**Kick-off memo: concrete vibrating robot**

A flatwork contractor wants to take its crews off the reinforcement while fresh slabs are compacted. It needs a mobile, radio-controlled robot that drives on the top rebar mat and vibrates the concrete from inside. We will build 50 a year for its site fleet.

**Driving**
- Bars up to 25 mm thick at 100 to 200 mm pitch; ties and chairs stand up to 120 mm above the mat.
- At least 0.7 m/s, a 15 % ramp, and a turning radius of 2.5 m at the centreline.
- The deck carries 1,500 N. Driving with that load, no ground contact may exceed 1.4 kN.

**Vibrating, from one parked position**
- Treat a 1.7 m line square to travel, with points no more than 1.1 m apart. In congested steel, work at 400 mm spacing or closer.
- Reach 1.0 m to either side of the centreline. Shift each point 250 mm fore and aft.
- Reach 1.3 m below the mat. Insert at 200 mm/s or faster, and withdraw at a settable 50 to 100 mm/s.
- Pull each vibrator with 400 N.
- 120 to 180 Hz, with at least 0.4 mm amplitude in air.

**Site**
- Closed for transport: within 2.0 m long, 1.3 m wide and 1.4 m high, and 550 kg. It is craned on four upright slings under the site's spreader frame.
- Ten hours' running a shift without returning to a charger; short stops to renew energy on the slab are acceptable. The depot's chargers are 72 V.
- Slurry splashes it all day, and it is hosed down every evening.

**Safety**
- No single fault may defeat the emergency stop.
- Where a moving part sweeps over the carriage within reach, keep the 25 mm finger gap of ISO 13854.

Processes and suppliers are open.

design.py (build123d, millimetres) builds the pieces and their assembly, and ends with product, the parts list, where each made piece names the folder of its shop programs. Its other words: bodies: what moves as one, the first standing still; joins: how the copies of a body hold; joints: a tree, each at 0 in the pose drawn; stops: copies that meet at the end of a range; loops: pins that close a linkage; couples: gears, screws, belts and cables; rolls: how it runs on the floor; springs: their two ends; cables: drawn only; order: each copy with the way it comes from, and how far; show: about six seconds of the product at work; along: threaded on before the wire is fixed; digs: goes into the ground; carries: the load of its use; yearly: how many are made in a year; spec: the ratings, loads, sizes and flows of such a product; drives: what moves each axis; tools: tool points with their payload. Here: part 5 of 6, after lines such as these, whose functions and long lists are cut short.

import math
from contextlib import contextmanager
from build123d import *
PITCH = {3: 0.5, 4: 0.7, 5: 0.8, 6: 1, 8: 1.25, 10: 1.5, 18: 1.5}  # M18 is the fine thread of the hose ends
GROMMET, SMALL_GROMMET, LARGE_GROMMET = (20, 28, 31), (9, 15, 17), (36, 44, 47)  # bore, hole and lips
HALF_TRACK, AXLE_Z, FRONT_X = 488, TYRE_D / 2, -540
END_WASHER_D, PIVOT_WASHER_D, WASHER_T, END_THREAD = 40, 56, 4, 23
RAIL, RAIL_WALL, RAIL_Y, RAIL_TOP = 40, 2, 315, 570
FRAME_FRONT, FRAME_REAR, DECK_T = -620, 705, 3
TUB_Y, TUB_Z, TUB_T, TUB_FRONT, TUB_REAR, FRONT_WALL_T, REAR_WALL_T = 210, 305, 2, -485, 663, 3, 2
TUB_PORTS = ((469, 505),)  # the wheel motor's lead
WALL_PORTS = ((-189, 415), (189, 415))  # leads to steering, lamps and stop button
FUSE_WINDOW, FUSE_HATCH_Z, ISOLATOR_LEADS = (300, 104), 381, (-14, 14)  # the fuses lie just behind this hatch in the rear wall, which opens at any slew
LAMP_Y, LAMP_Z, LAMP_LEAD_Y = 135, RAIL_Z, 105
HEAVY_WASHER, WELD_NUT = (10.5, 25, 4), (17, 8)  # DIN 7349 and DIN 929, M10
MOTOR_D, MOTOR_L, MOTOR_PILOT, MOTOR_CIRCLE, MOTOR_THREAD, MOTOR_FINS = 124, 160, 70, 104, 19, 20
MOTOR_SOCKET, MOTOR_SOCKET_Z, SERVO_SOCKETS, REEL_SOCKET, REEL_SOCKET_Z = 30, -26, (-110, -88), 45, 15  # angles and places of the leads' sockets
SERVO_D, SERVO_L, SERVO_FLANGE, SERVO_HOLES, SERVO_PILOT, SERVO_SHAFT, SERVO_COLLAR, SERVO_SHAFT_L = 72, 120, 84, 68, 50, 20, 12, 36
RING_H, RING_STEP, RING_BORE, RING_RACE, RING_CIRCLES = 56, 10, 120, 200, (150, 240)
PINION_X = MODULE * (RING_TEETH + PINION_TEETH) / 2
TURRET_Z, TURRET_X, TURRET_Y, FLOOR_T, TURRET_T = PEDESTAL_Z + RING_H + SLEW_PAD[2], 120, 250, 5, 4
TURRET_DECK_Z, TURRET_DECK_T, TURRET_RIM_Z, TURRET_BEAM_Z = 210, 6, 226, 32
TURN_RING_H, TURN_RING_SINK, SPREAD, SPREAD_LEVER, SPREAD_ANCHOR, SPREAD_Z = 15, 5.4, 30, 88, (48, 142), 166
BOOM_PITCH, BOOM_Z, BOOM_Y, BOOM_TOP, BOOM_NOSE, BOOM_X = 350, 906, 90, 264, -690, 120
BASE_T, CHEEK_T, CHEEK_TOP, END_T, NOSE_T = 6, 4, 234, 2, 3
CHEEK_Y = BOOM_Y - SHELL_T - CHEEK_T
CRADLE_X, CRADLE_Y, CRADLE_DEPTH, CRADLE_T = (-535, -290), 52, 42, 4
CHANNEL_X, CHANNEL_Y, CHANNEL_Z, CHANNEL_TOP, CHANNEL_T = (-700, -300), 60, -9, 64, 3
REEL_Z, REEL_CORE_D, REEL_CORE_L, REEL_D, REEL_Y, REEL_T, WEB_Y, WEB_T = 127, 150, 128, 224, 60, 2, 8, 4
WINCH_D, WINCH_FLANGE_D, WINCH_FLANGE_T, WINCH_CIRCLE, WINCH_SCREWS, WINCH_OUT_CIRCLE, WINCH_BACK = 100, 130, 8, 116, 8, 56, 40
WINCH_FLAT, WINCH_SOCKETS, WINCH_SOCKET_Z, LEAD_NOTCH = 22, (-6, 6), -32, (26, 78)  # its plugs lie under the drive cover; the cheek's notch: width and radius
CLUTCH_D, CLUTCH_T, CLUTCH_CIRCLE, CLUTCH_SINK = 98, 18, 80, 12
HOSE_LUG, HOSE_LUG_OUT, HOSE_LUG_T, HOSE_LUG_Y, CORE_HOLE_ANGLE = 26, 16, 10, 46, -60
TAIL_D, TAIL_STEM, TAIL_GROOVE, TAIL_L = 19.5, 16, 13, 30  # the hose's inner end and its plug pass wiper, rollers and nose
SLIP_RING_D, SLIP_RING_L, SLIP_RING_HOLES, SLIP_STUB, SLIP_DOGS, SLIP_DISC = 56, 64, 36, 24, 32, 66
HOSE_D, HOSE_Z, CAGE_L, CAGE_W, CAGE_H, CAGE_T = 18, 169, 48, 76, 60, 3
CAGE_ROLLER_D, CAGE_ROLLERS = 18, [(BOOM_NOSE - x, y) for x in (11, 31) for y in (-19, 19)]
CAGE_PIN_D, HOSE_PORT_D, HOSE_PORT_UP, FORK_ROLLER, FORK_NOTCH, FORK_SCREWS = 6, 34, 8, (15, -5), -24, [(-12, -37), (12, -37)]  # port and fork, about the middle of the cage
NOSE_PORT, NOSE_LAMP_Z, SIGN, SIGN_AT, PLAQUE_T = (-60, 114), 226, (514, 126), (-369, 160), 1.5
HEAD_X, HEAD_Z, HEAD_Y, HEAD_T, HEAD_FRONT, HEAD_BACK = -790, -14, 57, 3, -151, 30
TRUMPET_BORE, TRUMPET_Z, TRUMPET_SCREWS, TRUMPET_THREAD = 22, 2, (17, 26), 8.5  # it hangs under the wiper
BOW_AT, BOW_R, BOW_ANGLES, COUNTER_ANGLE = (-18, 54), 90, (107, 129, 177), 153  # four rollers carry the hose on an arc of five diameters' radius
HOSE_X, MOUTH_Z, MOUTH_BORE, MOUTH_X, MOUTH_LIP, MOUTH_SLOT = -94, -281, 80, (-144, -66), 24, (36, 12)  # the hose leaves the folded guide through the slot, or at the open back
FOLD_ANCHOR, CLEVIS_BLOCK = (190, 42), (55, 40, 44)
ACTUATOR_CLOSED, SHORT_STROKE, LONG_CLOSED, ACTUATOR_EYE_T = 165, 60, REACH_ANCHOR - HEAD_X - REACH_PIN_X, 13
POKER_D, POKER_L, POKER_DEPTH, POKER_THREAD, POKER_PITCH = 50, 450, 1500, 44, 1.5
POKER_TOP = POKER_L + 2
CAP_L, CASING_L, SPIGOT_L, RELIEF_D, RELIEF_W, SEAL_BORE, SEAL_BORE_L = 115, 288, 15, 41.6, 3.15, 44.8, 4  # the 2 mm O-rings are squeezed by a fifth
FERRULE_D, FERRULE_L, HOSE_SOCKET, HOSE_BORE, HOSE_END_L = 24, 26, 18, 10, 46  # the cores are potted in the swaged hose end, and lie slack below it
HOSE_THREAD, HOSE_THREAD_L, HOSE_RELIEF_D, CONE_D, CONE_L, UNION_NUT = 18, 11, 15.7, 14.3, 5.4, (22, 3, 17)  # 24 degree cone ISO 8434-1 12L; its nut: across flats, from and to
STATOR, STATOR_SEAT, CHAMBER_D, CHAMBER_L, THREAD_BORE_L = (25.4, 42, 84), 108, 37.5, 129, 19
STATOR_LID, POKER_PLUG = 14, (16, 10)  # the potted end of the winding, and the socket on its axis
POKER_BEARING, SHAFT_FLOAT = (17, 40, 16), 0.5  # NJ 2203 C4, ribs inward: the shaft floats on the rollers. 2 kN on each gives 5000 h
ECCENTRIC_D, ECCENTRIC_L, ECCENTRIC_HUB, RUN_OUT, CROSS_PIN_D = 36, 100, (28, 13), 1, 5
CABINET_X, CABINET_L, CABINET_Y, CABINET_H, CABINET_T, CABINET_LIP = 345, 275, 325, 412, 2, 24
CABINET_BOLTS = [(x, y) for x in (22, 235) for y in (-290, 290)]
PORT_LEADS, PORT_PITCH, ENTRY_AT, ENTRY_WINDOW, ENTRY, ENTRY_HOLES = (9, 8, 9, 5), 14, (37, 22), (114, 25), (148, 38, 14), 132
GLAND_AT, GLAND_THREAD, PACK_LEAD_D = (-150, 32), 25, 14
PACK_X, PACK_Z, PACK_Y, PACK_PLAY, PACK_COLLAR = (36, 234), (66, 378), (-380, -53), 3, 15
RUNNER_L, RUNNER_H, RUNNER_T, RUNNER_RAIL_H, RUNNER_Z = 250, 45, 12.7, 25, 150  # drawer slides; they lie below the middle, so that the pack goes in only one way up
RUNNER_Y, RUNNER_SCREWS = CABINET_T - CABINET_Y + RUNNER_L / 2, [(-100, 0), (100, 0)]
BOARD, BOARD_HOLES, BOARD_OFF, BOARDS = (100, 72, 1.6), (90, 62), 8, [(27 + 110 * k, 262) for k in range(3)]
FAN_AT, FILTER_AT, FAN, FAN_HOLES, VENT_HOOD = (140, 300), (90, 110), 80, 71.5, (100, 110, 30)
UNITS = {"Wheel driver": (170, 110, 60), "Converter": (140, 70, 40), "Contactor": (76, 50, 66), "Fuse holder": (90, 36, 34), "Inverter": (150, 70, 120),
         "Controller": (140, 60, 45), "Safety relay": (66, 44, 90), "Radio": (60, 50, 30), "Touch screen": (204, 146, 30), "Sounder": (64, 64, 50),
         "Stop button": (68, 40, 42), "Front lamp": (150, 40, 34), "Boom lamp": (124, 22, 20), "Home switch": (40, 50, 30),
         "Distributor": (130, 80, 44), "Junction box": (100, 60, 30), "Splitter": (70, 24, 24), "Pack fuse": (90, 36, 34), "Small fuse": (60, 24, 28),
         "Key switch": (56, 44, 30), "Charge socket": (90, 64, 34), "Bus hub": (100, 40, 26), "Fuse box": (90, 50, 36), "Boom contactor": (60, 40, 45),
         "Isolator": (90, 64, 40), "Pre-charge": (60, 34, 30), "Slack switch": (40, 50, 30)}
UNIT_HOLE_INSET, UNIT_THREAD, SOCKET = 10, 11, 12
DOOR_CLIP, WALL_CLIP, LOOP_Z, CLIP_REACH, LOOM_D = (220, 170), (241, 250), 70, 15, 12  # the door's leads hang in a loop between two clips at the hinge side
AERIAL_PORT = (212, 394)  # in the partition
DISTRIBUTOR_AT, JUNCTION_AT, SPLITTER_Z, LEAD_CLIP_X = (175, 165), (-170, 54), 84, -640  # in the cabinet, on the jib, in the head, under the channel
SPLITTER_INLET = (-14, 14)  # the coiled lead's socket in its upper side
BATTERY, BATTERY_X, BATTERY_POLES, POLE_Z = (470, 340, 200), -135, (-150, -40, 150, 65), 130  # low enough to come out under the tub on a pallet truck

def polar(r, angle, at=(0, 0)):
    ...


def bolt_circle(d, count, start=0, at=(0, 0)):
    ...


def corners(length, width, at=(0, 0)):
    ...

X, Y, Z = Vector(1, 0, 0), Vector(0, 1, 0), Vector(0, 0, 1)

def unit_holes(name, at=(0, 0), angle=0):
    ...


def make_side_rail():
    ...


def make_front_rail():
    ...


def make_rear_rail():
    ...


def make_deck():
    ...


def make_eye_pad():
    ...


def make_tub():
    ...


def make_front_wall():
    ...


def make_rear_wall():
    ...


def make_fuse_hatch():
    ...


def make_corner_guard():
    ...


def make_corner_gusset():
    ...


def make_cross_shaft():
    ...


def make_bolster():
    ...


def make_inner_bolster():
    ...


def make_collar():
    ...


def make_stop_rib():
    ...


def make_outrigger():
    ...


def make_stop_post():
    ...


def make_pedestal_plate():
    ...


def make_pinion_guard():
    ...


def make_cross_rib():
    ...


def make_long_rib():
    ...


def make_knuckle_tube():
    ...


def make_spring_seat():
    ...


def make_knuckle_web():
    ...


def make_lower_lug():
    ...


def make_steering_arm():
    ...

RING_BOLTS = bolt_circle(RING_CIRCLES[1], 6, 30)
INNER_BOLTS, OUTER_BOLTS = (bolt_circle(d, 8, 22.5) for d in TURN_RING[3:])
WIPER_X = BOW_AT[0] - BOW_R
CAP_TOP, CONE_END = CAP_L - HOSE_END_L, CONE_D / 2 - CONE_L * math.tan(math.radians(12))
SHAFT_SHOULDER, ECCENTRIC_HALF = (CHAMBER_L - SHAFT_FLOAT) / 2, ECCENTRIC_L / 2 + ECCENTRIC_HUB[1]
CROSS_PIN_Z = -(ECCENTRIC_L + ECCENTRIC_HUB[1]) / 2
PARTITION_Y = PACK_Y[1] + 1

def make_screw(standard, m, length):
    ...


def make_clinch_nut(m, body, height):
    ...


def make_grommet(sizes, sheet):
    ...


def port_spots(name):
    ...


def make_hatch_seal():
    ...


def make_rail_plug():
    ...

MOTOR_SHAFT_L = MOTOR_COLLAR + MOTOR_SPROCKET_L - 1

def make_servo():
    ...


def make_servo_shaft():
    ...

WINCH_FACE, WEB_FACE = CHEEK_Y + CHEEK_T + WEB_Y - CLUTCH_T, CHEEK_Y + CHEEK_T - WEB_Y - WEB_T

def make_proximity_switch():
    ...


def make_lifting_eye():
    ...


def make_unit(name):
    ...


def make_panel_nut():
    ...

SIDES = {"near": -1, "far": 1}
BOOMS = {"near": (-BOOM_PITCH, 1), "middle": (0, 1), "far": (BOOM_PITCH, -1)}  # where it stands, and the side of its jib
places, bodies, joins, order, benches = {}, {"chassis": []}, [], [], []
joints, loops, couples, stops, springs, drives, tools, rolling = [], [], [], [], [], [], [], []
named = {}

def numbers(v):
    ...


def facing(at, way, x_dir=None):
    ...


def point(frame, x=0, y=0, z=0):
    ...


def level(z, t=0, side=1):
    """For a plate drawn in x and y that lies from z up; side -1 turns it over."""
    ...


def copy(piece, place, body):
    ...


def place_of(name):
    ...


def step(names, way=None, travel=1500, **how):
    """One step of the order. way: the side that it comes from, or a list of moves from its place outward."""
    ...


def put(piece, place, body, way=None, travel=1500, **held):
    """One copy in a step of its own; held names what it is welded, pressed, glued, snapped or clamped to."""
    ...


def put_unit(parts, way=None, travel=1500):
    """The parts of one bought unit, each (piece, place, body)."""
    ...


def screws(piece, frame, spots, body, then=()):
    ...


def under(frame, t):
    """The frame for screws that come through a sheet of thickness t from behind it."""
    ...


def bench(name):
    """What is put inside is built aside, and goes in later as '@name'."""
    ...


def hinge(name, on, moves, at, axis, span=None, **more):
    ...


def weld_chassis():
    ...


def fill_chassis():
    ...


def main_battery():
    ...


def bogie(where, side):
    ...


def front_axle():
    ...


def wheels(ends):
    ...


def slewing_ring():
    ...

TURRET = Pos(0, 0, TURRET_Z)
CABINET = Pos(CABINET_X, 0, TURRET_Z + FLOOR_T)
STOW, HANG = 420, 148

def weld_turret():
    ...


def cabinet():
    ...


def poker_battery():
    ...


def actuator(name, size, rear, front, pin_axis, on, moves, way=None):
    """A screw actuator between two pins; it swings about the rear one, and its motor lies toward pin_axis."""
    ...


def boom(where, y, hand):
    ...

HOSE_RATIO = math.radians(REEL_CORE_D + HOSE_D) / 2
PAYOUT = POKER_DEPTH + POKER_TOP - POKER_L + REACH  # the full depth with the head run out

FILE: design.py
def seat_boom(where, y, hand):
    deck = TURRET * Pos(0, y, TURRET_DECK_Z)
    if where == "middle":
        put("Plinth", deck, "turret", Z)
        step("@middle boom", Z)
        screws("Cap screw M5x35", under(deck, TURRET_DECK_T), OUTER_BOLTS, "turret", [Z * -60, X * -250, Y * -700])
        return
    body, outward = f"{where} boom", Y * -hand
    step("@" + body, Z)
    screws("Cap screw M5x20", under(deck, TURRET_DECK_T), INNER_BOLTS, "turret", [Z * -20, outward * 400])
    anchor, crank = point(TURRET, SPREAD_ANCHOR[0], -hand * SPREAD_ANCHOR[1], SPREAD_Z), point(TURRET, SPREAD_LEVER, y, SPREAD_Z)
    parts = actuator(f"{where} spread", "Short", anchor, crank, -Z, "turret", body, [Z * -34, X * -20, outward * 500])
    for at, on, pin in ((anchor, "turret", named[where, "anchor"]), (crank, body, named[where, "crank"])):
        put("Clip 8", facing(at - Z * (ACTUATOR_EYE_T / 2 + 1.25), Z, X), on, -X, 25, snap=pin)
    hinge(f"{where} spread", "turret", body, deck.position, Z * hand, (0, SPREAD))
    drives.append({"joint": f"{where} spread", "by": parts, "rated": 240, "peak": 310, "speed": 4, "brake": True})


def poker(where, y):
    body, rotor = f"{where} poker", f"{where} eccentric"
    top = Pos(HEAD_X + HOSE_X, y, POKER_TOP - CAP_L)
    middle = top * level(-STATOR_SEAT - POKER_BEARING[2] - CHAMBER_L / 2)
    ring = lambda way, z: middle * facing(way * z, way)
    with bench(rotor):
        shaft = put("Poker shaft", middle, rotor)
        weight = put("Eccentric", middle, rotor, -Z)
        put("Spring pin", middle * facing((-ECCENTRIC_HUB[0] / 2, 0, CROSS_PIN_Z), X), rotor, X, press=[shaft, weight])
    with bench(body):
        casing = put("Poker casing", top, body)
        step("@" + rotor, -Z)
        for way in (-Z, Z):
            inner, outer = put_unit([("Poker bearing inner ring", ring(way, SHAFT_SHOULDER), rotor), ("Poker bearing outer ring", ring(way, CHAMBER_L / 2), body)], way, 200)
            joins.extend([[inner, shaft, "press"], [outer, casing, "press"]])
        motor = put_unit([("Stator", top * level(-STATOR_SEAT), body), ("Rotor", middle * level(SHAFT_SHOULDER + POKER_BEARING[2] + 2), rotor)], Z)
        joins.extend([[motor[0], casing, "press"], [motor[1], shaft, "press"]])
        put("Poker plug", top * level(STATOR[2] + STATOR_LID - STATOR_SEAT), body, Z, press=motor[0])
        for end, way, z in (("Poker cap", Z, 0), ("Poker tip", -Z, -CASING_L)):
            step(copy("O-ring", top * Pos(0, 0, z) * Pos(way * (-RELIEF_W / 2)), body), in_place="opened")
            put(end, top * level(z), body, way)
        # The cap is screwed on while the nut is loose. Tightened to 40 N m, the nut locks the cone, and the hose's braid takes the motor's 1 N m.
        put_unit([(part, top * level(CAP_TOP), body) for part in ("Hose end", "Union nut")], Z)
    step("@" + body, -X)
    mouth = Vector(HEAD_X + HOSE_X, y, BOOM_Z + HEAD_Z + MOUTH_Z)
    joints.append({"name": f"{where} feed", "type": "cord", "on": f"{where} guide", "moves": body, "at": numbers(mouth), "axis": [0, 0, -1], "range": [-STOW, PAYOUT]})
    hinge(rotor, body, rotor, top.position, Z)
    drives.append({"joint": rotor, "by": motor, "rated": 0.4, "peak": 1, "speed": 72000, "brake": False})  # 500 W at 12000 rpm
    tools.append({"on": f"Poker tip-{len(places['Poker tip'])}", "at": numbers(point(top, z=CAP_L - POKER_L)), "payload_kg": 5})  # the concrete that clings to it


weld_chassis()
fill_chassis()
wheel_ends = front_axle()
for where, side in SIDES.items():
    wheel_ends |= bogie(where, side)
main_battery()
wheels(wheel_ends)
slewing_ring()
cabinet()
with bench("turret"):
    weld_turret()
    step("@cabinet", Z)
    screws("Button screw M6x12", under(CABINET, FLOOR_T), [(x, -y) for x, y in CABINET_BOLTS], "turret")
step("@turret", Z)
screws("Hex bolt M10x25", TURRET * level(FLOOR_T), RING_BOLTS, "turret")
for where in ("middle", "near", "far"):
    boom(where, *BOOMS[where])
    seat_boom(where, *BOOMS[where])
poker_battery()
for where, (y, _) in BOOMS.items():
    poker(where, y)


# ---- Cables ---------------------------------------------------------------------------------------------------------
cables, HOSE, BUS, RED = [], "#a4a7ad plastic", "#6a3d9a plastic", "red rubber"


def lead(d, *route, finish="black rubber", radius=None):
    """A cable round the corners of a route, which it takes at 3.3 diameters' radius or as widely as the legs allow. A name in the route is the body of the points after it."""
    corners_on = []
    for item in route:
        if isinstance(item, str):
            body = item
        else:
            corners_on.append((body, Vector(item)))
    legs = [b - a for (_, a), (_, b) in zip(corners_on, corners_on[1:])]
    ways = [leg.normalized() for leg in legs]
    turns = [0, *(math.tan(math.radians(a.get_angle(b)) / 2) for a, b in zip(ways, ways[1:])), 0]
    through = []
    for k, (body, corner) in enumerate(corners_on):
        beside = [n for n in (k - 1, k) if 0 <= n < len(legs)]
        run = turns[k] * min([radius or 3.3 * d] + [legs[n].length / max(turns[n] + turns[n + 1], 1e-6) for n in beside])
        for n in beside:
            at = corner + ways[n] * (run if n == k else -run)
            if not through or (at - Vector(through[-1][1])).length > 1:
                through.append([body, [round(a, 1) for a in at], numbers(ways[n])])
    cables.append({"d": d, "finish": finish, "through": through})

def plug(unit, end, across, out):
    """From a socket at one end of a unit's face to the lead's first corner."""
    length, _, height = UNITS[unit.rpartition("-")[0]]
    return [point(place_of(unit), end * (length - SOCKET) / 2, across, height - SOCKET + z) for z in (0, out)]


def tail(unit, out, x=0):
    """From the middle of a unit's base, through the wall that it is screwed to."""
    return [point(place_of(unit), x, 0, z) for z in (0, -out)]


def radial(unit, radius, angle, z, out):
    return [point(place_of(unit), *polar(radius + r, angle), z) for r in (-6, out)]


def jumper(d, body, a, b, out, finish="black rubber"):
    """A loop between the sockets of two units on one plate, each (unit, end, across); it stands 'out' over the first."""
    start = plug(*a, out)
    way = (start[1] - start[0]).normalized()
    lead(d, body, *start, *plug(*b, (start[1] - plug(*b, 0)[0]).dot(way))[::-1], finish=finish)


def over(spot, z):
    return Vector(spot[0].X, spot[0].Y, z)


def link(d, body, a, b, finish="black rubber"):
    """A lead between the sockets of two units on different walls, each (unit, end, across, out)."""
    lead(d, body, *plug(*a), *plug(*b)[::-1], finish=finish)


def wire_precharge(body, module, second):
    """The module's resistor bridges the second contactor's plus pole, and it has a lead to that contactor's coil and mirror contact."""
    for end in (-1, 1):
        jumper(5, body, (second, end, -18), (module, end, -10), 30, RED)
    jumper(4, body, (second, -1, 0), (module, -1, 0), 42, "grey rubber")


def port(name, k):
    """The place of the k-th lead of a group in the cabinet's cable entry, as y and z."""
    y, z = port_spots(name)[k]
    return y, z + CABINET.position.Z


def wire_chassis():
    body, fuse, block, converter, box, fuses, hub = "chassis", "Fuse holder-1", "Distributor-1", "Converter-1", "Junction box-1", "Fuse box-1", "Bus hub-1"
    first, second, precharge = "Contactor-1", "Contactor-2", "Pre-charge-1"
    plus, minus, data, charge = (point(place_of("Main battery-1"), BATTERY[0] / 2 - SOCKET, y, POLE_Z) for y in BATTERY_POLES)
    for pole, d, socket_at, finish in ((minus, 11, plug(first, 1, 12, 0), "black rubber"), (data, 5, plug(hub, -1, -12, 0), BUS)):
        lead(d, body, pole, pole + X * 100, over(socket_at, pole.Z), socket_at[0], finish=finish)
    outlet, inlet = (tail("Isolator-1", 47, across) for across in ISOLATOR_LEADS)
    lead(11, body, plus, plus + X * 150, inlet[0] - X * 150, inlet[0], finish=RED)
    lead(11, body, *outlet, plug(fuse, -1, 0, 0)[0], finish=RED)
    jumper(11, body, (fuse, 1, 0), (first, 1, -12), 90, RED)
    for across, out, finish in ((-12, 55, RED), (12, 70, "black rubber")):
        jumper(11, body, (first, -1, across), (second, 1, across), out, finish)
        jumper(11, body, (second, -1, across), (block, 1, across + 14), 55, finish)
    wire_precharge(body, precharge, second)
    jumper(4, body, (box, 1, 11), (first, 1, 0), 137, "grey rubber")  # the first contactor's coil, past the module
    jumper(6, body, (box, 1, -10), (precharge, 1, 0), 130, "grey rubber")
    # The converter is fed from ahead of the contactors, which it has to close.
    jumper(5, body, (fuse, 1, 10), ("Small fuse-1", 1, 0), 50, RED)
    for start, across in ((plug("Small fuse-1", -1, 0, 0), -3), (plug(converter, -1, -18, 0), 3)):
        key = tail("Key switch-1", 30, across)
        lead(5, body, start[0], over(start, key[0].Z - 50), *key[::-1], finish=RED)
    jumper(5, body, (first, 1, 18), (converter, -1, 10), 115)
    inlet = tail("Charge socket-1", 50)
    lead(9, body, charge, charge + X * 150, (330, charge.Y, inlet[0].Z), (540, charge.Y, inlet[0].Z), *inlet[::-1])
    jumper(8, body, (converter, 1, -10), (fuses, 1, 0), 55)
    jumper(5, body, (fuses, 1, 14), (box, 1, 0), 45)
    for k, (where, side) in enumerate(SIDES.items(), 1):
        driver, (x, z) = f"Wheel driver-{k}", TUB_PORTS[0]
        jumper(12, body, (block, -1, 28 * side), (driver, -1, 0), 70)
        jumper(5, body, (hub, 1, 12 * side), (driver, 1, -36 * side), 70, BUS)
        phases, motor = plug(driver, 1, 0, 0), radial(f"Wheel motor-{k}", MOTOR_D / 2, MOTOR_SOCKET * side, MOTOR_SOCKET_Z, 62)
        lead(14, body, phases[0], over(phases, z), (x, motor[0].Y, z), f"{where} bogie", *motor[::-1])
        switch, into = point(place_of(f"Proximity switch-{k}"), z=-50), plug(box, -1, 8 * side, 0)
        lead(4, body, switch, over([switch], 455), (260, switch.Y, 455), over(into, 455), into[0], finish="grey rubber")
    gate_y, gate_z = WALL_PORTS[1]
    forward = lambda y, dz, to: [(x, y, gate_z + dz) for x in (150, FRONT_X + to)]
    for across, side in ((-22, -1), (16, 1)):
        start = plug(box, -1, across, 0)
        lead(5, body, start[0], over(start, 400), *forward(side * (gate_y - 3), 5, 12), (FRONT_X + 12, side * 135, 430), (FRONT_X + 12, side * LAMP_LEAD_Y, LAMP_Z), (FRAME_FRONT, side * LAMP_LEAD_Y, LAMP_Z))
    start, button = plug(box, -1, 22, 0), point(place_of("Stop button-1"), z=20) - Z * (UNITS["Stop button"][1] / 2)
    lead(5, body, start[0], over(start, 390), *forward(gate_y, -4, -25), (FRONT_X - 45, 90, 480), over([button], 495), button)
    for d, finish, z, (y, dz), steer, slew in ((8, "black rubber", SERVO_SOCKETS[0], (-gate_y, -4), (block, -1, -12), (block, -1, 12)), (5, BUS, SERVO_SOCKETS[1], (-gate_y - 4, 4), (hub, -1, -4), (hub, -1, 4))):
        start, servo = plug(*steer, 0), radial("Steering servo-1", SERVO_D / 2 - 4, 90, z, 50)
        lead(d, body, start[0], over(start, 410), *forward(y, dz, -5), "beam", (FRONT_X - 10, -110, 455), *servo[::-1], finish=finish)
        start, servo = plug(*slew, 0), radial("Servo-1", SERVO_D / 2 - 4, 90, z, 47)
        lead(d, body, start[0], over(start, servo[0].Z), *servo[::-1], finish=finish)
    # The trunk twists in the slew's bore: 72 V, 24 V, the stop circuit with the switches, and the bus.
    starts = (plug(block, 1, -26, 150), plug(fuses, -1, 12, 140), plug(box, 1, 22, 150), plug(hub, -1, 12, 170))
    ends = (plug("Distributor-2", 1, -12, 80), plug("Fuse box-2", 1, 14, 150), plug("Safety relay-1", -1, 8, 105), plug("Bus hub-2", -1, 12, 170))
    for k, (d, start, end) in enumerate(zip(PORT_LEADS, starts, ends)):
        (y, z), bore, low = port("trunk", k), polar(12, 90 * k, (-12, 0)), 522 + 12 * k
        rise = (end[1].X, y, z), (end[1].X, y, end[1].Z)
        lead(d, body, *start, (PINION_X + 30, -60, low), (*bore, low), "turret", (*bore, TURRET_Z + TURRET_BEAM_Z + 2), (220, y, z), *rise, *end[::-1], finish=BUS if k == 3 else "black rubber")


def wire_cabinet():
    body, fuse, contactor, relay, controller, radio = "turret", "Pack fuse-1", "Contactor-3", "Safety relay-1", "Controller-1", "Radio-1"
    control_fuses, boom_fuses, boom_contactor, boom_second, first, precharge = "Fuse box-2", "Fuse box-3", "Boom contactor-1", "Boom contactor-2", "Contactor-4", "Pre-charge-2"
    tip, (y, z), end = point(place_of("Plug-1"), z=66), GLAND_AT, plug(fuse, 1, 0, 130)
    z += CABINET.position.Z
    lead(PACK_LEAD_D, body, tip, tip - X * 55, (tip.X - 80, -290, z + 24), (tip.X - 65, y, z), (CABINET_X + 150, y, z), (CABINET_X + 150, -20, z), (CABINET_X + 190, 40, z + 70), *end[::-1])
    link(12, body, (fuse, -1, 0, 39), (first, -1, 8, 90))
    link(12, body, (first, 1, 8, 70), (contactor, -1, 8, 50))
    wire_precharge(body, precharge, contactor)
    link(4, body, (relay, -1, 16, 100), (first, 1, 18, 42), "grey rubber")  # the first contactor's coil, past the module
    for k in range(3):
        jumper(8, body, (contactor, 1, 4 - 9 * k), (f"Inverter-{k + 1}", -1, 0), 120 - 12 * k)
        jumper(4, body, (controller, -1, 10 * (k - 1)), (f"Inverter-{k + 1}", 1, 22), 120, BUS)
        supply, bus = (point(place_of(f"Boom board-{k + 1}"), x, BOARD[1] / 2 - 6, 14) for x in (4, -4))
        lead(6, body, *plug(boom_fuses, -1, 14 * (k - 1), 50), supply + X * 125, supply)
        start = plug(controller, 1, 10 * (k - 1), 76)
        lead(4, body, *start, (start[1].X, bus.Y, bus.Z), bus, finish=BUS)
    link(8, body, (control_fuses, 1, -14, 70), (boom_contactor, 1, 8, 100))
    link(8, body, (boom_contactor, -1, 8, 100), (boom_second, 1, 8, 15))
    link(8, body, (boom_second, -1, 8, 15), (boom_fuses, 1, 0, 40))
    link(4, body, (control_fuses, -1, 0, 60), (relay, 1, 14, 50))
    link(4, body, (control_fuses, -1, -14, 80), (controller, 1, -22, 110))
    link(5, body, ("Bus hub-2", 1, 12, 90), (controller, 1, 16, 130), BUS)
    jumper(6, body, (relay, 1, -12), (precharge, 1, 0), 70, "grey rubber")
    jumper(4, body, (relay, 1, -6), (boom_contactor, 1, -8), 55, "grey rubber")
    link(4, body, (relay, -1, 0, 60), (boom_second, 1, -8, 20), "grey rubber")
    jumper(4, body, (relay, -1, -14), (controller, 1, 22), 40, "grey rubber")
    jumper(5, body, (relay, 1, 0), (radio, 1, -14), 40, "grey rubber")
    link(4, body, (control_fuses, -1, 7, 70), (radio, -1, -14, 90))
    link(5, body, ("Bus hub-2", 1, 6, 60), (radio, -1, 10, 110), BUS)
    fan, start = point(place_of("Fan-1"), -10, -FAN / 2, 12), plug(control_fuses, -1, 14, 35)
    lead(3, body, *start, fan - Z * 14 - Y * 30, fan - Z * 14, fan)
    door_leads = ((6, "Touch screen-1", plug(controller, -1, -20, 160)), (5, "Stop button-2", plug(relay, 1, 7, 110)), (5, "Sounder-1", plug(controller, -1, 20, 150)))
    for (d, unit, end), (u, v) in zip(door_leads, bolt_circle(LOOM_D / 2, 3)):
        start, (held, fixed) = tail(unit, 30), (point(clip, 0, CLIP_REACH + u, LOOM_D / 2 + 1 + v) for clip in places["Loom clip"])
        low, high = CABINET.position.Z + LOOP_Z, end[1].Z
        lead(d, body, *start, held + Z * 22, over([held], low), over([fixed], low), over([fixed], high), *end[::-1], radius=26)
    gap = point(CABINET, AERIAL_PORT[0], PARTITION_Y, AERIAL_PORT[1])
    for k in range(2):
        foot, end = point(place_of(f"Aerial-{k + 1}"), z=-12), plug(radio, 1, 12 * k, 150)
        lead(3, body, foot, foot - Z * 12, *([gap + Y * dy for dy in (-20, 20)] if k == 0 else []), *end[::-1])


def wire_boom(k, where, y, hand):
    body, head, guide = "turret" if where == "middle" else f"{where} boom", f"{where} head", f"{where} guide"
    at = lambda x, across, z: Vector(x, y + across, BOOM_Z + z)
    on_head = lambda x, across, z: at(HEAD_X + x, across, HEAD_Z + z)
    box, splitter, window = named[where, "junction"], named[where, "splitter"], TURRET_Z + 168
    board = point(place_of(f"Boom board-{k + 1}"), 0, 6 - BOARD[1] / 2, 14)
    starts = (plug(f"Inverter-{k + 1}", 1, 0, 90), plug("Distributor-2", 1, 24 * (1 - k), 100 + 12 * k), [board, board + X * 210], plug("Bus hub-2", (1, 1, -1)[k], (0, -12, -6)[k], 120))
    ring = [at(0, 10 * hand, 20), at(104, 74 * hand, 13), *radial(named[where, "slip ring"], SLIP_RING_D / 2, REEL_SOCKET * -hand, REEL_SOCKET_Z, 20)[::-1]]
    notch = LEAD_NOTCH[1] - 7
    supply, bus = ([at(x + 2, -10 * hand, 20), at(104, -74 * hand, 13), at(104, -72 * hand, REEL_Z - notch),
                    *(point(place_of(named[where, "winch"]), x * hand, r, z) for r, z in ((notch, 18), (notch, WINCH_SOCKET_Z), (WINCH_FLAT - 6, WINCH_SOCKET_Z)))] for x in WINCH_SOCKETS)
    loom = [at(-10, 0, 22), at(-90, 0, 36), *plug(box, 1, 0, 55)[::-1]]
    for n, (d, start, end) in enumerate(zip(PORT_LEADS, starts, (ring, supply, loom, bus))):
        (port_y, port_z), lane = port(where, n), (-70, 28, 72)[k] + 11 * (n - 1)
        inside = [(start[1].X + 35 * (n == 1), port_y, z) for z in (start[1].Z, port_z)] if n % 2 else [(start[1].X, port_y, port_z)]
        rise = [(-10 * (n == 2) - 20, lane, window - 8)] if y else []
        lead(d, "turret", *start, *inside, (CABINET_X - 75, port_y, port_z), (200, lane, window), (TURRET_X - 40, lane, window), *rise, over(end, window - 8), body, *end,
             finish=BUS if end is bus else "black rubber")
    motor_end = lambda name, x: [point(place_of(named[f"{where} {name}"]), x + run, 30, 0) for run in (0, 25)]
    lead(5, body, *plug(box, -1, 14 * hand, 25), at(-290, 62 * hand, 110), at(-500, 62 * hand, 110), f"{where} reach case", *motor_end("reach", 130)[::-1])
    if y:
        lead(5, body, *plug(box, 1, -16 * hand, 45), at(-80, 14 * hand, 34), at(10, 0, 20), "turret", at(10, 0, -125), f"{where} spread case", *motor_end("spread", 100)[::-1])
    lead(4, body, *plug(box, -1, 22 * hand, 20), at(-300, 66 * hand, 124), at(-340, 62 * hand, 235), at(BOOM_NOSE + 40, 0, NOSE_LAMP_Z), at(BOOM_NOSE, 0, NOSE_LAMP_Z))
    slack = point(place_of(named[where, "slack"]), z=15) - Z * (UNITS["Slack switch"][1] / 2)
    lead(4, body, slack, slack - Z * 18, *plug(box, 1, 20 * hand, 32)[::-1])
    inlet = point(place_of(splitter), SPLITTER_INLET[0], 6 - UNITS["Splitter"][1] / 2, SPLITTER_INLET[1])
    lead(13, body, *plug(box, -1, 0, 60), at(-215, -25, 150), at(-420, *NOSE_PORT), at(BOOM_NOSE - 46, *NOSE_PORT), at(BOOM_NOSE - 42, -80, 62), at(BOOM_NOSE - 4, -104, -14),
         head, on_head(-16, -96, 0), on_head(4, -96, 142), inlet + Z * 52, inlet)
    lead(7, body, *plug(box, -1, -18 * hand, 36), at(-220, 42 * hand, -35), at(CRADLE_X[0] - 20, 42 * hand, -35), at(LEAD_CLIP_X + 35, -CLIP_REACH, CHANNEL_Z - 6), at(LEAD_CLIP_X - 36, -CLIP_REACH, CHANNEL_Z - 6),
         at(LEAD_CLIP_X - 25, -20, -225), at(LEAD_CLIP_X - 40, -20, -294), guide, on_head(65, -10, -280), on_head(42, -10, -215), *tail(named[where, "home"], 52)[::-1], radius=26)
    lead(5, head, *plug(splitter, -1, -4, 25), on_head(-15, 15, FOLD_ANCHOR[1] + 4), f"{where} fold case", *motor_end("fold", 100)[::-1])
    sensor = [point(place_of(named[where, "counter"]), z=z) for z in (-50, -66)]
    lead(4, head, *sensor, on_head(-30, 94, 140), on_head(-16, 29, 140), *plug(splitter, 1, 0, 34)[::-1])
    # The hose: plugged in on the reel and wound on it, out over the fork's roller through nose and cage, round the bow and through wiper and mouth; its three phases and the casing's bond run on to the stator.
    wound, turns, end = (REEL_CORE_D + HOSE_D + 1) / 2, 4.25, place_of(named[where, "hose tail"])
    coil = [(polar(wound, 90 * n), hand * (HOSE_LUG_Y - (HOSE_D + 0.5) * n / 4 - min(n, 4)), polar(1, 90 * n + 90)) for n in range(1, round(4 * turns) + 1)]
    first = [[f"{where} reel", numbers(point(end, z=z)), [0, 0, 1]] for z in (FERRULE_L - HOSE_SOCKET, FERRULE_L)]
    cables.append({"d": HOSE_D, "finish": HOSE, "through": first + [[f"{where} reel", numbers(at(x, across, REEL_Z + z)), numbers((dx, 0, dz))] for (x, z), across, (dx, dz) in coil]})
    inward = lambda r, across: at(polar(r, CORE_HOLE_ANGLE)[0], hand * across, REEL_Z + polar(r, CORE_HOLE_ANGLE)[1])
    lead(9, f"{where} reel", point(end, z=-TAIL_L), point(end, z=-62), inward(112, HOSE_LUG_Y), inward(60, HOSE_LUG_Y), inward(SLIP_DISC / 2, CHEEK_Y + CHEEK_T - SLIP_RING_L - 6))
    lifted = HOSE_Z + FORK_ROLLER[1] + (CAGE_ROLLER_D + HOSE_D) / 2 + 1.5
    arc = [on_head(x, 0, z) for x, z in (polar((BOW_R + 0.5) / math.cos(math.radians(18)), angle, BOW_AT) for angle in (127, 163))]
    top = Vector(HEAD_X + HOSE_X, y, POKER_TOP - HOSE_SOCKET)
    lead(HOSE_D, body, at(0, coil[-1][1], REEL_Z + wound), at(-60, coil[-1][1], REEL_Z + wound), at(BOOM_NOSE + 120, 0, lifted), at(BOOM_NOSE + 14, 0, lifted),
         head, *arc, on_head(WIPER_X, 0, TRUMPET_Z), guide, on_head(HOSE_X, 0, MOUTH_Z + 60), on_head(HOSE_X, 0, MOUTH_Z), f"{where} poker", top, finish=HOSE, radius=BOW_R)
    lead(9, f"{where} poker", top, point(places["Poker plug"][k], z=STATOR_LID))


# Supply rails
#   72 V, 125 A, floating: main battery, isolator, 125 A fuse, two two-pole contactors in series, distributor with branch fuses. Branches: two wheel drivers (60 A peak,
#       2 x 10 mm2), steering and slew servos (8 A peak, 1.5 mm2), and the trunk (2 x 4 mm2) to the cabinet's distributor, which feeds the three winch servos (8 A peak each).
#       The battery is charged in place, at 20 A, from the socket on the rear wall through its BMS.
#   72 V, 30 A, floating: poker battery, keyed plug, 50 A fuse, two two-pole contactors in series, three inverters (10 A, 2 x 4 mm2).
#   On both rails the first contactor closes without load. The pre-charge module then fills the drives' links through 47 ohms (1.5 A, for about a second),
#       and closes the second contactor at 95 % of the pack's voltage, which leaves an inrush of 72 A.
#   24 V, 30 A: the converter, fed from ahead of the contactors through the 15 A fuse and the key switch. The tub's fuse box: 3 A for the junction box with lamps and
#       switches, 30 A for the trunk (2 x 4 mm2). The cabinet's upper fuse box: 3 A for safety relay, radio and coils, 2 A for controller, screen and sounder,
#       1 A for the fan, and 25 A through the two boom contactors to the lower fuse box, which gives each boom board 10 A (2 x 1.5 mm2).
# CAN bus (violet): controller to inverters and boom boards, and to the cabinet's hub; from there to the radio, which brings the operator's commands for every axis,
#       to each winch, and by the trunk to the tub's hub; from there to both wheel drivers, the steering and slew servos, and the battery's BMS.
# Drives and sensors
#   Wheel motors with brake and encoder: one hybrid lead each from its wheel driver, through the tub's grommet.
#   Steering, slew and winch servos carry their own driver, brake output and encoder: one lead each with 72 V, and one with the bus.
#   Poker motors: inverter, lead through the boom's pivot, slip ring, plug on the reel, hose (4 x 2.5 mm2), plug in the cap, stator.
#   Reach, fold and spread actuators (3 A peak) with their Hall counters, boom lamp, home switch, slack switch and hose counter: the boom board's three bridges, lamp output
#       and inputs, by one loom to the boom's junction box; on to the head's splitter by the coiled lead, and to the guide by its own loop.
#   Slew end switches, front stop button, and the main contactors' coils and mirror contacts: the chassis' junction box and the trunk's signal lead to the safety relay,
#       which reports to the controller.
#   Stop: both buttons and the radio's stop output lie in series on the safety relay's two channels. Each channel drops one contactor of each rail and one boom
#       contactor, and the brakes close. All six mirror contacts lie in the relay's reset loop, so a welded contact forbids the next start.
wire_chassis()
wire_cabinet()
for k, (where, (y, hand)) in enumerate(BOOMS.items()):
    wire_boom(k, where, y, hand)

# ---- The product -----------------------------------------------------------------------------------------------------
BLACK, YELLOW, ZINC = "#17191d paint", "#e6b422 paint", "zinc steel"
WHEEL = "wheel: pneumatic tyre 205/50-10 on a 10 x 7 alloy rim"
WHEEL_MOTOR = "brushless motor 72 V 1200 W with planetary gearbox 45:1, brake and encoder, IP65"
SERVO = "servo gearmotor 72 V 200 W, planetary 100:1, with driver, brake and absolute encoder, IP65"
STEERING_SERVO = "servo gearmotor 72 V 200 W, planetary 256:1, with driver, brake and absolute encoder, IP65"
WINCH = "servo actuator 72 V 200 W, strain wave 100:1, with cross roller bearing, driver, brake and encoder, IP65"
SHORT_ACTUATOR = "linear screw actuator 24 V 60 W, 3000 N, stroke 60, with end switches and Hall counter, IP65"
LONG_ACTUATOR = "linear screw actuator 24 V 60 W, 1000 N, stroke 300, with end switches and Hall counter, IP65"
SLEWING_RING = "slewing ring bearing 120 x 294 x 56, sealed, outer gear module 3, 96 teeth"
CROSS_ROLLER = "cross roller bearing RU85, 55 x 120 x 15, sealed, with mounting holes"
SLIP_RING = "slip ring, 4 ways of 20 A, 100 V, IP65"
POKER_MOTOR = "frameless three-phase motor 32 V 500 W, 12000 rpm, insulated for 100 V, potted oil-tight, with a socket"
POKER_ROLLERS = "cylindrical roller bearing NJ 2203 E C4, 17 x 40 x 16"
RUNNER = "ball-bearing over-travel drawer slide 45 x 12.7 x 250, travel 280, 45 kg a pair, with a release lever"
HINGE = "cranked screw-on hinge 44 x 50"
PACK = "swappable lithium battery pack 72 V 49 Ah with protection, thermistor, BMS and two handles"
AERIAL = "rod aerial 433 MHz"
HOSE_END = "swaged hose end DN10 for wire-braid hose, 24 degree cone with O-ring and union nut, ISO 8434-1 12L"


def made(name, material, finish):
    return {"folder": name.lower().replace(" ", "_"), "material": material, "finish": finish}


def sold(name, material, finish, grams, threads=()):
    return {"bought": name, "material": material, "finish": finish, "grams": grams, **({"threads": threads} if threads else {})}


def tapped(m, spots, start, end):
    return [{"male": False, "d": m, "pitch": PITCH[m], "from": numbers((*spot, start)), "to": numbers((*spot, end))} for spot in spots]


def poker_thread(male, start, end):
    return {"male": male, "d": POKER_THREAD, "pitch": POKER_PITCH, "from": [0, 0, start], "to": [0, 0, end]}


pieces = {
    **{name: made(name, "mild steel S235", BLACK) for name in ("Deck", "Side rail", "Front rail", "Rear rail", "Tub", "Front wall", "Rear wall", "Collar", "Spring seat",
       "Outrigger", "Stop post", "Corner guard", "Corner gusset", "Eye pad", "Cross rib", "Long rib", "Pedestal plate", "Pinion guard", "Lower lug", "Steering arm",
       "Beam plate", "Kingpin block", "Beam top", "Beam bottom", "Steering seat", "Case rim", "Case wall", "Jack pad", "Saddle", "Spring perch", "Channel")},
    **{name: made(name, "structural steel S355", BLACK) for name in ("Cross shaft", "Bolster", "Inner bolster", "Stop rib", "Knuckle web", "Knuckle tube", "Pivot boss", "Pitman",
       "Case plate", "Motor plate", "Axle tube", "Tube gusset", "Bridge")},
    **{name: made(name, "steel C45", ZINC) for name in ("Stub axle", "Hub", "Kingpin", "Link pin", "Drive axle", "Pinion", "Guide pin", "Eccentric")},
    **{name: made(name, "mild steel S235", ZINC) for name in ("End washer", "Pivot washer", "Guide axle", "Clevis block", "Head axle",
       "Roller fork")},
    "Backplate": made("Backplate", "aluminium 5052-H32", "aluminium"),
    "Beam pin": made("Beam pin", "structural steel S355", ZINC),
    **{name: made(name, "aluminium 5052-H32", BLACK) for name in ("Case cover", "Chain hatch", "Fuse hatch", "Skirt", "Front hood", "Rear hood")},
    "Bogie spring": made("Bogie spring", "spring steel", "dark grey paint"),
    "Boom board": made("Boom board", "FR4", "green"),
    **{name: made(name, "aluminium 5052-H32", YELLOW) for name in ("Door", "Cabinet body", "Partition", "Bay", "Cabinet near side", "Cabinet far side", "Shell", "Nose",
       "Cage", "Cage gusset", "Drive cover", "Cover ear", "Bay roof", "Jamb", "Cabinet post", "Nose boss", "Wash hatch", "Top keeper")},
    **{name: made(name, "mild steel S235", YELLOW) for name in ("Turret floor", "Slew dog", "Turret back", "Turret side", "Turret front", "Turret rim", "Turret tail",
       "Guide hub", "Crank", "Guide side", "Switch bar", "Mouth", "Head back", "Slide", "Actuator lug", "Head near side", "Head far side", "Head front",
       "Bumper tab", "Bumper post", "Reel core", "Reel web", "Reel flange", "Hose lug", "Jib", "Cheek", "Reel gate", "Boom end", "Cradle", "Cradle rib", "Root plate",
       "Floor bar", "Kerb", "Slew pad", "Guide brace", "Bow plate", "Bow post", "Wiper plate", "Keeper", "Keeper foot", "Slack arm")},
    **{name: made(name, "structural steel S355", YELLOW) for name in ("Turret deck", "Anchor pin", "Ring pad", "Boom base", "Crank pin")},
    **{name: made(name, "acetal (POM)", "white plastic") for name in ("Guide roller", "Pinch roller", "Measuring roller", "Bow roller", "Fairlead")},
    "Cage roller": made("Cage roller", "acetal (POM)", "grey plastic"),
    **{name: made(name, "acetal (POM)", "black plastic") for name in ("Liner", "Trumpet")},
    "Plinth": made("Plinth", "aluminium 6061-T6", "aluminium"),
    **{name: made(name, "aluminium 5052-H32", "#dfe3f2 paint") for name in ("Sign", "Notice")},
    **{name: made(name, "alloy steel 42CrMo4", "steel") for name in ("Poker shaft", "Poker casing", "Poker cap", "Poker tip")},
    "Clinch nut M5": {"bought": "CLINCH M5"},
    "Servo": sold(SERVO, "aluminium", "black paint", 2400),
    "Servo shaft": sold(SERVO, "steel", "steel", 200, tapped(10, [(0, 0)], SERVO_SHAFT_L, SERVO_SHAFT_L - END_THREAD)),
    "Cap screw M6x20": {"bought": "ISO4762 M6x20"},
    "Proximity switch": sold("proximity switch M12, 24 V, IP67", "brass", "nickel", 30, [{"male": True, "d": 12, "pitch": 1, "from": [0, 0, 0], "to": [0, 0, -42]}]),
    "Panel nut": sold("panel nut M12 x 1", "brass", "nickel", 5, [{"male": False, "d": 12, "pitch": 1, "from": [0, 0, 0], "to": [0, 0, 4]}]),
    "Grommet": sold("rubber grommet 20 x 28 for 2 mm sheet", "rubber EPDM", "black rubber", 4),
    "Rail grommet": sold("rubber grommet 9 x 15 for 2 mm sheet", "rubber EPDM", "black rubber", 1),
    "Wall grommet": sold("rubber grommet 20 x 28 for 3 mm sheet", "rubber EPDM", "black rubber", 5),
    "Wheel driver": sold("brushless motor driver 72 V 60 A peak, with brake output and CAN, IP65", "aluminium", "aluminium", 1300, tapped(5, unit_holes("Wheel driver"), 0, UNIT_THREAD)),
    "Button screw M5x10": {"bought": "ISO7380 M5x10"},
    "Converter": sold("DC converter 72 V to 24 V 30 A, IP65", "aluminium", "aluminium", 650, tapped(5, unit_holes("Converter"), 0, UNIT_THREAD)),
    "Fuse holder": sold("fuse holder with a 125 A 125 V DC fuse, IP67", "PA6", "black plastic", 120, tapped(5, unit_holes("Fuse holder"), 0, UNIT_THREAD)),
    "Contactor": sold("sealed two-pole DC contactor 100 V 150 A, 24 V coil, with a mirror contact", "PA6", "black plastic", 420, tapped(5, unit_holes("Contactor"), 0, UNIT_THREAD)),
    "Pre-charge": sold("pre-charge module 100 V, with relay, 47 ohm 50 W resistor and voltage check, for one contactor, IP67", "aluminium", "aluminium", 110, tapped(5, unit_holes("Pre-charge"), 0, UNIT_THREAD)),
    "Isolator": sold("lockable battery isolator switch in a box, 100 V DC 200 A, IP67", "PC", "red plastic", 300, tapped(5, unit_holes("Isolator"), 0, UNIT_THREAD)),
    "Hatch seal": sold("self-adhesive closed-cell foam strip 20 x 3, butted to a small frame", "foam EPDM", "black rubber", 8),
    "Rail plug": sold("ribbed end plug for 40 x 40 x 2 tube", "LDPE", "black plastic", 8),
    "Distributor": sold("two-pole distribution box 100 V 150 A, with six branch fuses, IP65", "PA6", "grey plastic", 380, tapped(5, unit_holes("Distributor"), 0, UNIT_THREAD)),
    "Junction box": sold("signal junction box with ten keyed sockets, IP67", "PBT-GF30", "black plastic", 170, tapped(5, unit_holes("Junction box"), 0, UNIT_THREAD)),
    "Small fuse": sold("fuse holder with a 15 A 125 V DC fuse, IP67", "PA6", "black plastic", 35, tapped(5, unit_holes("Small fuse"), 0, UNIT_THREAD)),
    "Bus hub": sold("CAN repeater hub with six keyed sockets, fed by its bus lead, IP67", "PBT-GF30", "black plastic", 130, tapped(5, unit_holes("Bus hub"), 0, UNIT_THREAD)),
    "Fuse box": sold("blade fuse box 32 V 30 A, four branches, IP65", "PA6", "black plastic", 110, tapped(5, unit_holes("Fuse box"), 0, UNIT_THREAD)),
    "Boom contactor": sold("sealed two-pole DC contactor 32 V 50 A, 24 V coil, with a mirror contact", "PA6", "black plastic", 140, tapped(5, unit_holes("Boom contactor"), 0, UNIT_THREAD)),
    "Front lamp": sold("LED lamp bar 24 V 12 W, IP67", "aluminium", "#e8e8e4 paint", 260, tapped(5, unit_holes("Front lamp"), 0, UNIT_THREAD)),
    "Stop button": sold("emergency stop button in a box, two break contacts, IP65", "PC", "red plastic", 110, tapped(5, unit_holes("Stop button"), 0, UNIT_THREAD)),
    "Key switch": sold("key switch in a box, 100 V DC 16 A, IP65", "PC", "black plastic", 110, tapped(5, unit_holes("Key switch"), 0, UNIT_THREAD)),
    "Charge socket": sold("charging socket with flap, 100 V 30 A, IP67", "PA6", "black plastic", 130, tapped(5, unit_holes("Charge socket"), 0, UNIT_THREAD)),
    "Lifting eye": sold("eye bolt M10 with the sizes of DIN 580, grade 8, for 1000 kg upright", "steel", "black paint", 110, [{"male": True, "d": 10, "pitch": 1.5, "from": [0, 0, 0], "to": [0, 0, -17]}]),
    "Wheel bearing inner ring": sold("ball bearing 6206-2RS C3, 30 x 62 x 16", "steel", "steel", 70),
    "Wheel bearing outer ring": sold("ball bearing 6206-2RS C3, 30 x 62 x 16", "steel", "steel", 130),
    "Lip seal": sold("double-lip shaft seal 40 x 62 x 7", "rubber NBR", "black rubber", 20),
    "Key": sold("parallel key DIN 6885 A 8 x 7 x 36", "steel", "steel", 15),
    "Lock washer": sold("wedge-lock washer pair DIN 25201 for M10", "steel", "zinc steel", 2),
    "Hex bolt M10x25": {"bought": "ISO4017 M10x25"},
    "Clinch nut M6": {"bought": "CLINCH M6"},
    "Pivot bush": sold("flanged polymer plain bush 40 x 44 x 30", "acetal (POM)", "grey plastic", 13),
    "Cap screw M6x25": {"bought": "ISO4762 M6x25"},
    "Set screw M6x10": {"bought": "ISO4026 M6x10"},
    "Pin bush": sold("flanged polymer plain bush 16 x 18 x 17", "acetal (POM)", "grey plastic", 2),
    "Clip 12": {"bought": "DIN6799 12"},
    "Steering servo": sold(STEERING_SERVO, "aluminium", "black paint", 2700),
    "Steering servo shaft": sold(STEERING_SERVO, "steel", "steel", 200),
    "Cap screw M8x35": {"bought": "ISO4762 M8x35"},
    "Tie rod": sold("adjustable tie rod with two sealed rod ends ISO 12240-4 K 10, set for the upper ball", "steel", "zinc steel", 400),
    "Far tie rod": sold("adjustable tie rod with two sealed rod ends ISO 12240-4 K 10, set for the lower ball", "steel", "zinc steel", 400),
    "Ball spacer": sold("rod end spacer 10.2 x 14 x 3", "steel", "zinc steel", 2),
    "Hex bolt M10x45": {"bought": "ISO4017 M10x45"},
    "Hex bolt M10x70": {"bought": "ISO4017 M10x70"},
    "Lock nut M10": {"bought": "ISO7040 M10"},
    "Hex bolt M8x70": {"bought": "ISO4017 M8x70"},
    "Nut M8": {"bought": "ISO4032 M8"},
    "Cap screw M10x20": {"bought": "ISO4762 M10x20"},
    "Heavy washer": sold("heavy washer DIN 7349 10.5 x 25 x 4", "steel", "blackened steel", 13),
    "Weld nut M10": sold("hexagon weld nut DIN 929 M10", "mild steel S235", BLACK, 10, tapped(10, [(0, 0)], 0, WELD_NUT[1])),
    "Clip 8": {"bought": "DIN6799 8"},
    "Wheel motor": sold(WHEEL_MOTOR, "aluminium", "#2b3040 paint", 7400, tapped(8, bolt_circle(MOTOR_CIRCLE, 4, 45), 0, -MOTOR_THREAD)),
    "Wheel motor shaft": sold(WHEEL_MOTOR, "steel", "steel", 340, tapped(10, [(0, 0)], MOTOR_SHAFT_L, MOTOR_SHAFT_L - END_THREAD)),
    "Cap screw M8x20": {"bought": "ISO4762 M8x20"},
    "Motor sprocket": sold("twin sprocket 428, 16 hardened teeth, keyed bore 25", "steel", "steel", 460),
    "Wheel sprocket": sold("sprocket 428, 32 hardened teeth, keyed bore 25", "steel", "steel", 880),
    "Inner wheel sprocket": sold("sprocket 428, 32 hardened teeth, hub on one side, keyed bore 25", "steel", "steel", 880),
    "Chain": sold("O-ring roller chain 428, greased for life, 30 kN, 78 links, 22 over its joining link", "steel", "blackened steel", 780),
    "Button screw M6x12": {"bought": "ISO7380 M6x12"},
    "Tapping screw 4.2x9.5": {"bought": "TAPPING 4.2x9.5"},
    "Main battery": sold("lithium battery pack 72 V 113 Ah with protection, thermistor and BMS", "steel", "dark grey paint", 58000),
    "Tyre": sold(WHEEL, "rubber NR", "#4b4c50 rubber", 4600),
    "Rim": sold(WHEEL, "aluminium A356", "polished aluminium", 2900),
    "Hub cap": sold("centre cap 60 mm", "ABS", "chrome", 25),
    "Slewing ring": sold(SLEWING_RING, "steel", "blackened steel", 7000),
    "Slewing ring gear": sold(SLEWING_RING, "steel", "blackened steel", 12000, tapped(10, RING_BOLTS, RING_H, RING_H - END_THREAD)),
    "Cap screw M8x50": {"bought": "ISO4762 M8x50"},
    "Standoff M3": {"bought": "STANDOFF M3x8"},
    "Inverter": sold("poker inverter 72 V to 3 x 32 V 15 A, 100 to 200 Hz, CAN", "aluminium", "aluminium", 1100, tapped(5, unit_holes("Inverter"), 0, UNIT_THREAD)),
    "Pack fuse": sold("covered fuse holder with a 50 A 125 V DC fuse", "PA6", "black plastic", 120, tapped(5, unit_holes("Pack fuse"), 0, UNIT_THREAD)),
    "Controller": sold("mobile controller 24 V 6 W with CAN, tilt and heading sensor and logger", "aluminium", "dark grey paint", 450, tapped(5, unit_holes("Controller"), 0, UNIT_THREAD)),
    "Safety relay": sold("two-channel safety relay 24 V 2 W", "PA6", "yellow plastic", 220, tapped(5, unit_holes("Safety relay"), 0, UNIT_THREAD)),
    "Radio": sold("radio remote control receiver 24 V 2 W with CAN and a two-channel stop output, sold with its joystick transmitter", "aluminium", "black paint", 120, tapped(5, unit_holes("Radio"), 0, UNIT_THREAD)),
    "Cap screw M3x6": {"bought": "ISO4762 M3x6"},
    "Touch screen": sold("7 inch touch screen 24 V 5 W, IP65", "PC", "black plastic", 650, tapped(5, unit_holes("Touch screen"), 0, UNIT_THREAD)),
    "Sounder": sold("sounder with beacon 24 V 3 W, IP65", "PC", "orange plastic", 160, tapped(5, unit_holes("Sounder"), 0, UNIT_THREAD)),
    "Standoff M5": {"bought": "STANDOFF M5x10"},
    "Fan": sold("filter fan 80 mm, 24 V 3 W", "PBT-GF30", "black plastic", 90, tapped(5, corners(FAN_HOLES, FAN_HOLES), 0, 25)),
    "Inlet filter": sold("air inlet filter 80 mm, IP54", "PBT-GF30", "black plastic", 35, tapped(5, corners(FAN_HOLES, FAN_HOLES), 0, 12)),
    "Aerial": sold(AERIAL, "ABS", "black plastic", 45, [{"male": True, "d": 12, "pitch": 1, "from": [0, 0, 0], "to": [0, 0, -12]}]),
    "Door seal": sold("self-adhesive closed-cell foam strip 20 x 3, butted to a frame", "foam EPDM", "black rubber", 19),
    "Clinch nut M4": {"bought": "CLINCH M4"},
    "Hinge": sold(HINGE, "stainless steel 304", "stainless steel", 45),
    "Hinge leaf": sold(HINGE, "stainless steel 304", "stainless steel", 40),
    "Vent hood": sold("self-adhesive hose-proof hood for an 80 mm filter fan", "ABS", "grey plastic", 50),
    "Cable entry": sold("split cable entry frame with 16 sealing inserts and a gasket, IP65", "PA6", "black plastic", 90),
    "Gland": sold("cable gland M25 x 1.5, IP68", "PA6", "black plastic", 18, [{"male": True, "d": GLAND_THREAD, "pitch": 1.5, "from": [0, 0, 0], "to": [0, 0, -9]}]),
    "Gland nut": sold("gland lock nut M25 x 1.5", "PA6", "black plastic", 3, [{"male": False, "d": GLAND_THREAD, "pitch": 1.5, "from": [0, 0, 0], "to": [0, 0, 6]}]),
    "Runner": sold(RUNNER, "steel", "zinc steel", 220),
    "Runner rail": sold(RUNNER, "steel", "zinc steel", 80),
    "Door spacer": sold("spacer ring 5.3 x 8 x 2", "stainless steel 304", "stainless steel", 0.5),
    "Deck grommet": sold("rubber grommet 36 x 44 for 6 mm sheet", "rubber EPDM", "black rubber", 8),
    "Edge trim": sold("rubber edge trim for 4 mm sheet", "rubber EPDM", "black rubber", 12),
    "Home switch": sold("photoelectric switch with settable background suppression, 24 V, IP67", "PBT-GF30", "grey plastic", 70, tapped(5, unit_holes("Home switch"), 0, UNIT_THREAD)),
    "Slack switch": sold("diffuse photoelectric switch, set to 100 mm, 24 V, IP67", "PBT-GF30", "grey plastic", 70, tapped(5, unit_holes("Slack switch"), 0, UNIT_THREAD)),
    "Short actuator": sold(SHORT_ACTUATOR, "aluminium", "black paint", 600),
    "Short rod": sold(SHORT_ACTUATOR, "stainless steel 304", "stainless steel", 130),
    "Dowel 10x40": {"bought": "ISO2338 10x40"},
    "Set screw M5x6": {"bought": "ISO4026 M5x6"},
    "Splitter": sold("two-way signal splitter, IP67", "PBT-GF30", "black plastic", 45, tapped(5, unit_holes("Splitter"), 0, UNIT_THREAD)),
    "Hose end": sold(HOSE_END, "steel", "zinc steel", 45),
    "Union nut": sold(HOSE_END, "steel", "zinc steel", 22, tapped(HOSE_THREAD, [(0, 0)], UNION_NUT[1], HOSE_THREAD_L + 3)),
    "Hose tail": sold("swaged hose tail DN10 with a keyed four-pole plug 20 A 100 V, IP67", "stainless steel 304", "stainless steel", 50),
    "Hose wiper": sold("snap-in lip wiper for an 18 mm rod", "rubber NBR", "black rubber", 6),
    "Slip clutch": sold("sealed flange friction torque limiter 98 x 18, set to 34 N m", "aluminium", "aluminium", 550, tapped(6, bolt_circle(CLUTCH_CIRCLE, 4), CLUTCH_T, 0)),
    "Core grommet": sold("rubber grommet 9 x 15 for 2 mm sheet", "rubber EPDM", "black rubber", 1),
    "Cage pin": sold("clevis pin 6 x 65 with a clip groove", "stainless steel 304", "stainless steel", 15),
    "Clip 5": {"bought": "DIN6799 5"},
    "Boom lamp": sold("LED strip lamp 24 V 3 W, IP67", "PC", "#d8f5dc plastic", 60, tapped(5, unit_holes("Boom lamp"), 0, UNIT_THREAD)),
    "Rib grommet": sold("rubber grommet 9 x 15 for 4 mm sheet", "rubber EPDM", "black rubber", 1),
    "Button screw M5x16": {"bought": "ISO7380 M5x16"},
    "Button screw M5x12": {"bought": "ISO7380 M5x12"},
    "Lead clip": sold("P-clip for a 10 mm cable", "stainless steel 304", "stainless steel", 4),
    "Loom clip": sold("rubber-lined P-clip for a 12 mm loom", "stainless steel 304", "stainless steel", 5),
    "Button screw M5x8": {"bought": "ISO7380 M5x8"},
    "Winch": sold(WINCH, "aluminium", "black paint", 1900),
    "Winch flange": sold(WINCH, "steel", "steel", 500, tapped(6, bolt_circle(WINCH_OUT_CIRCLE, 4, 45), WINCH_FACE, WINCH_FACE - 14)),
    "Cap screw M4x12": {"bought": "ISO4762 M4x12"},

    "Cap screw M6x16": {"bought": "ISO4762 M6x16"},
    "Slip ring": sold(SLIP_RING, "aluminium", "aluminium", 260, tapped(5, bolt_circle(SLIP_RING_HOLES, 2), 0, UNIT_THREAD)),
    "Slip ring rotor": sold(SLIP_RING, "aluminium", "aluminium", 90),
    "Button screw M4x6": {"bought": "ISO7380 M4x6"},
    "Long actuator": sold(LONG_ACTUATOR, "aluminium", "black paint", 850),
    "Long rod": sold(LONG_ACTUATOR, "stainless steel 304", "stainless steel", 300),
    "Button screw M4x8": {"bought": "ISO7380 M4x8"},
    "Button screw M4x10": {"bought": "ISO7380 M4x10"},
    "Button screw M4x12": {"bought": "ISO7380 M4x12"},
    "Cap screw M5x35": {"bought": "ISO4762 M5x35"},
    "Turn ring": sold(CROSS_ROLLER, "steel", "steel", 600),
    "Turn ring inner": sold(CROSS_ROLLER, "steel", "steel", 400, tapped(5, INNER_BOLTS, 0, TURN_RING_H)),
    "Cap screw M5x16": {"bought": "ISO4762 M5x16"},
    "Cap screw M5x20": {"bought": "ISO4762 M5x20"},
    "Poker battery": sold(PACK, "aluminium", YELLOW, 25800, [{"male": False, "d": 4, "pitch": PITCH[4], "from": [x, RUNNER_Y + y, RUNNER_Z], "to": [x + depth, RUNNER_Y + y, RUNNER_Z]}
                                                              for x, depth in zip(PACK_X, (8, -8)) for y, _ in RUNNER_SCREWS]),
    "Pack handle": sold(PACK, "stainless steel 304", "chrome", 100),
    "Latch": sold("toggle latch", "stainless steel 304", "stainless steel", 80),
    "Plug": sold("keyed power plug 60 A 100 V, 2 poles and 4 signals, IP67", "PA6", "black plastic", 90),
    "Spring pin": sold("slotted spring pin ISO 8752 5 x 28", "spring steel", "blackened steel", 2),
    "Poker bearing inner ring": sold(POKER_ROLLERS, "steel", "steel", 25),
    "Poker bearing outer ring": sold(POKER_ROLLERS, "steel", "steel", 70),
    "Stator": sold(POKER_MOTOR, "steel", "copper", 520),
    "Rotor": sold(POKER_MOTOR, "steel", "steel", 190),
    "Poker plug": sold("keyed four-pole plug 20 A 100 V with crimp contacts and a locking ring", "PA6", "black plastic", 12),
    "O-ring": {"bought": "ORING 41x2"},
}
pieces["Poker cap"]["threads"] = [poker_thread(True, -RELIEF_W, -SPIGOT_L), poker_thread(True, CAP_TOP + RELIEF_W, CAP_TOP + HOSE_THREAD_L) | {"d": HOSE_THREAD}]
pieces["Poker tip"]["threads"] = [poker_thread(True, RELIEF_W, SPIGOT_L)]
pieces["Poker casing"]["threads"] = [poker_thread(False, -SEAL_BORE_L, -SPIGOT_L - 1), poker_thread(False, SEAL_BORE_L - CASING_L, SPIGOT_L + 1 - CASING_L)]
# Every screw without a lock washer, the hose ends, the hose counters, and the pokers' caps and tips go in with thread-locking adhesive


def each(joint, value):
    return {f"{where} {joint}": value for where in BOOMS}


def lift(height):
    return each("reel", math.ceil(-height / HOSE_RATIO))


def copies(name, shape):
    return [place * shape for place in places[name]]


if __name__ == "__main__":
    assembly = Compound(children=[
        *copies("Deck", make_deck()),  # Deck
        *copies("Clinch nut M5", make_clinch_nut(5, 8.7, 2)),  # Clinch nut M5
        *copies("Side rail", make_side_rail()),  # Side rail
        *copies("Front rail", make_front_rail()),  # Front rail
        *copies("Rear rail", make_rear_rail()),  # Rear rail
        *copies("Tub", make_tub()),  # Tub
        *copies("Front wall", make_front_wall()),  # Front wall
        *copies("Rear wall", make_rear_wall()),  # Rear wall
        *copies("Cross shaft", make_cross_shaft()),  # Cross shaft
        *copies("Bolster", make_bolster()),  # Bolster
        *copies("Inner bolster", make_inner_bolster()),  # Inner bolster
        *copies("Collar", make_collar()),  # Collar
        *copies("Stop rib", make_stop_rib()),  # Stop rib
        *copies("Spring seat", make_spring_seat()),  # Spring seat
        *copies("Outrigger", make_outrigger()),  # Outrigger
        *copies("Stop post", make_stop_post()),  # Stop post
        *copies("Corner guard", make_corner_guard()),  # Corner guard
        *copies("Corner gusset", make_corner_gusset()),  # Corner gusset
        *copies("Eye pad", make_eye_pad()),  # Eye pad
        *copies("Cross rib", make_cross_rib()),  # Cross rib
        *copies("Long rib", make_long_rib()),  # Long rib
        *copies("Pedestal plate", make_pedestal_plate()),  # Pedestal plate
        *copies("Pinion guard", make_pinion_guard()),  # Pinion guard
        *copies("Servo", make_servo()),  # Servo
        *copies("Servo shaft", make_servo_shaft()),  # Servo shaft
        *copies("Cap screw M6x20", make_screw("ISO4762", 6, 20)),  # Cap screw M6x20
        *copies("Proximity switch", make_proximity_switch()),  # Proximity switch
        *copies("Panel nut", make_panel_nut()),  # Panel nut
        *copies("Grommet", make_grommet(GROMMET, 2)),  # Grommet
        *copies("Rail grommet", make_grommet(SMALL_GROMMET, RAIL_WALL)),  # Rail grommet
        *copies("Wall grommet", make_grommet(GROMMET, FRONT_WALL_T)),  # Wall grommet
        *copies("Wheel driver", make_unit("Wheel driver")),  # Wheel driver
        *copies("Button screw M5x10", make_screw("ISO7380", 5, 10)),  # Button screw M5x10
        *copies("Converter", make_unit("Converter")),  # Converter
        *copies("Fuse holder", make_unit("Fuse holder")),  # Fuse holder
        *copies("Contactor", make_unit("Contactor")),  # Contactor
        *copies("Pre-charge", make_unit("Pre-charge")),  # Pre-charge
        *copies("Isolator", make_unit("Isolator")),  # Isolator
        *copies("Hatch seal", make_hatch_seal()),  # Hatch seal
        *copies("Fuse hatch", make_fuse_hatch()),  # Fuse hatch
        *copies("Rail plug", make_rail_plug()),  # Rail plug
        *copies("Distributor", make_unit("Distributor")),  # Distributor
        *copies("Junction box", make_unit("Junction box")),  # Junction box
        *copies("Small fuse", make_unit("Small fuse")),  # Small fuse
        *copies("Bus hub", make_unit("Bus hub")),  # Bus hub
        *copies("Fuse box", make_unit("Fuse box")),  # Fuse box
        *copies("Boom contactor", make_unit("Boom contactor")),  # Boom contactor
        *copies("Front lamp", make_unit("Front lamp")),  # Front lamp
        *copies("Stop button", make_unit("Stop button")),  # Stop button
        *copies("Key switch", make_unit("Key switch")),  # Key switch
        *copies("Charge socket", make_unit("Charge socket")),  # Charge socket
        *copies("Lifting eye", make_lifting_eye()),  # Lifting eye
        *copies("Knuckle web", make_knuckle_web()),  # Knuckle web
        *copies("Knuckle tube", make_knuckle_tube()),  # Knuckle tube
        *copies("Lower lug", make_lower_lug()),  # Lower lug
        *copies("Steering arm", make_steering_arm()),  # Steering arm
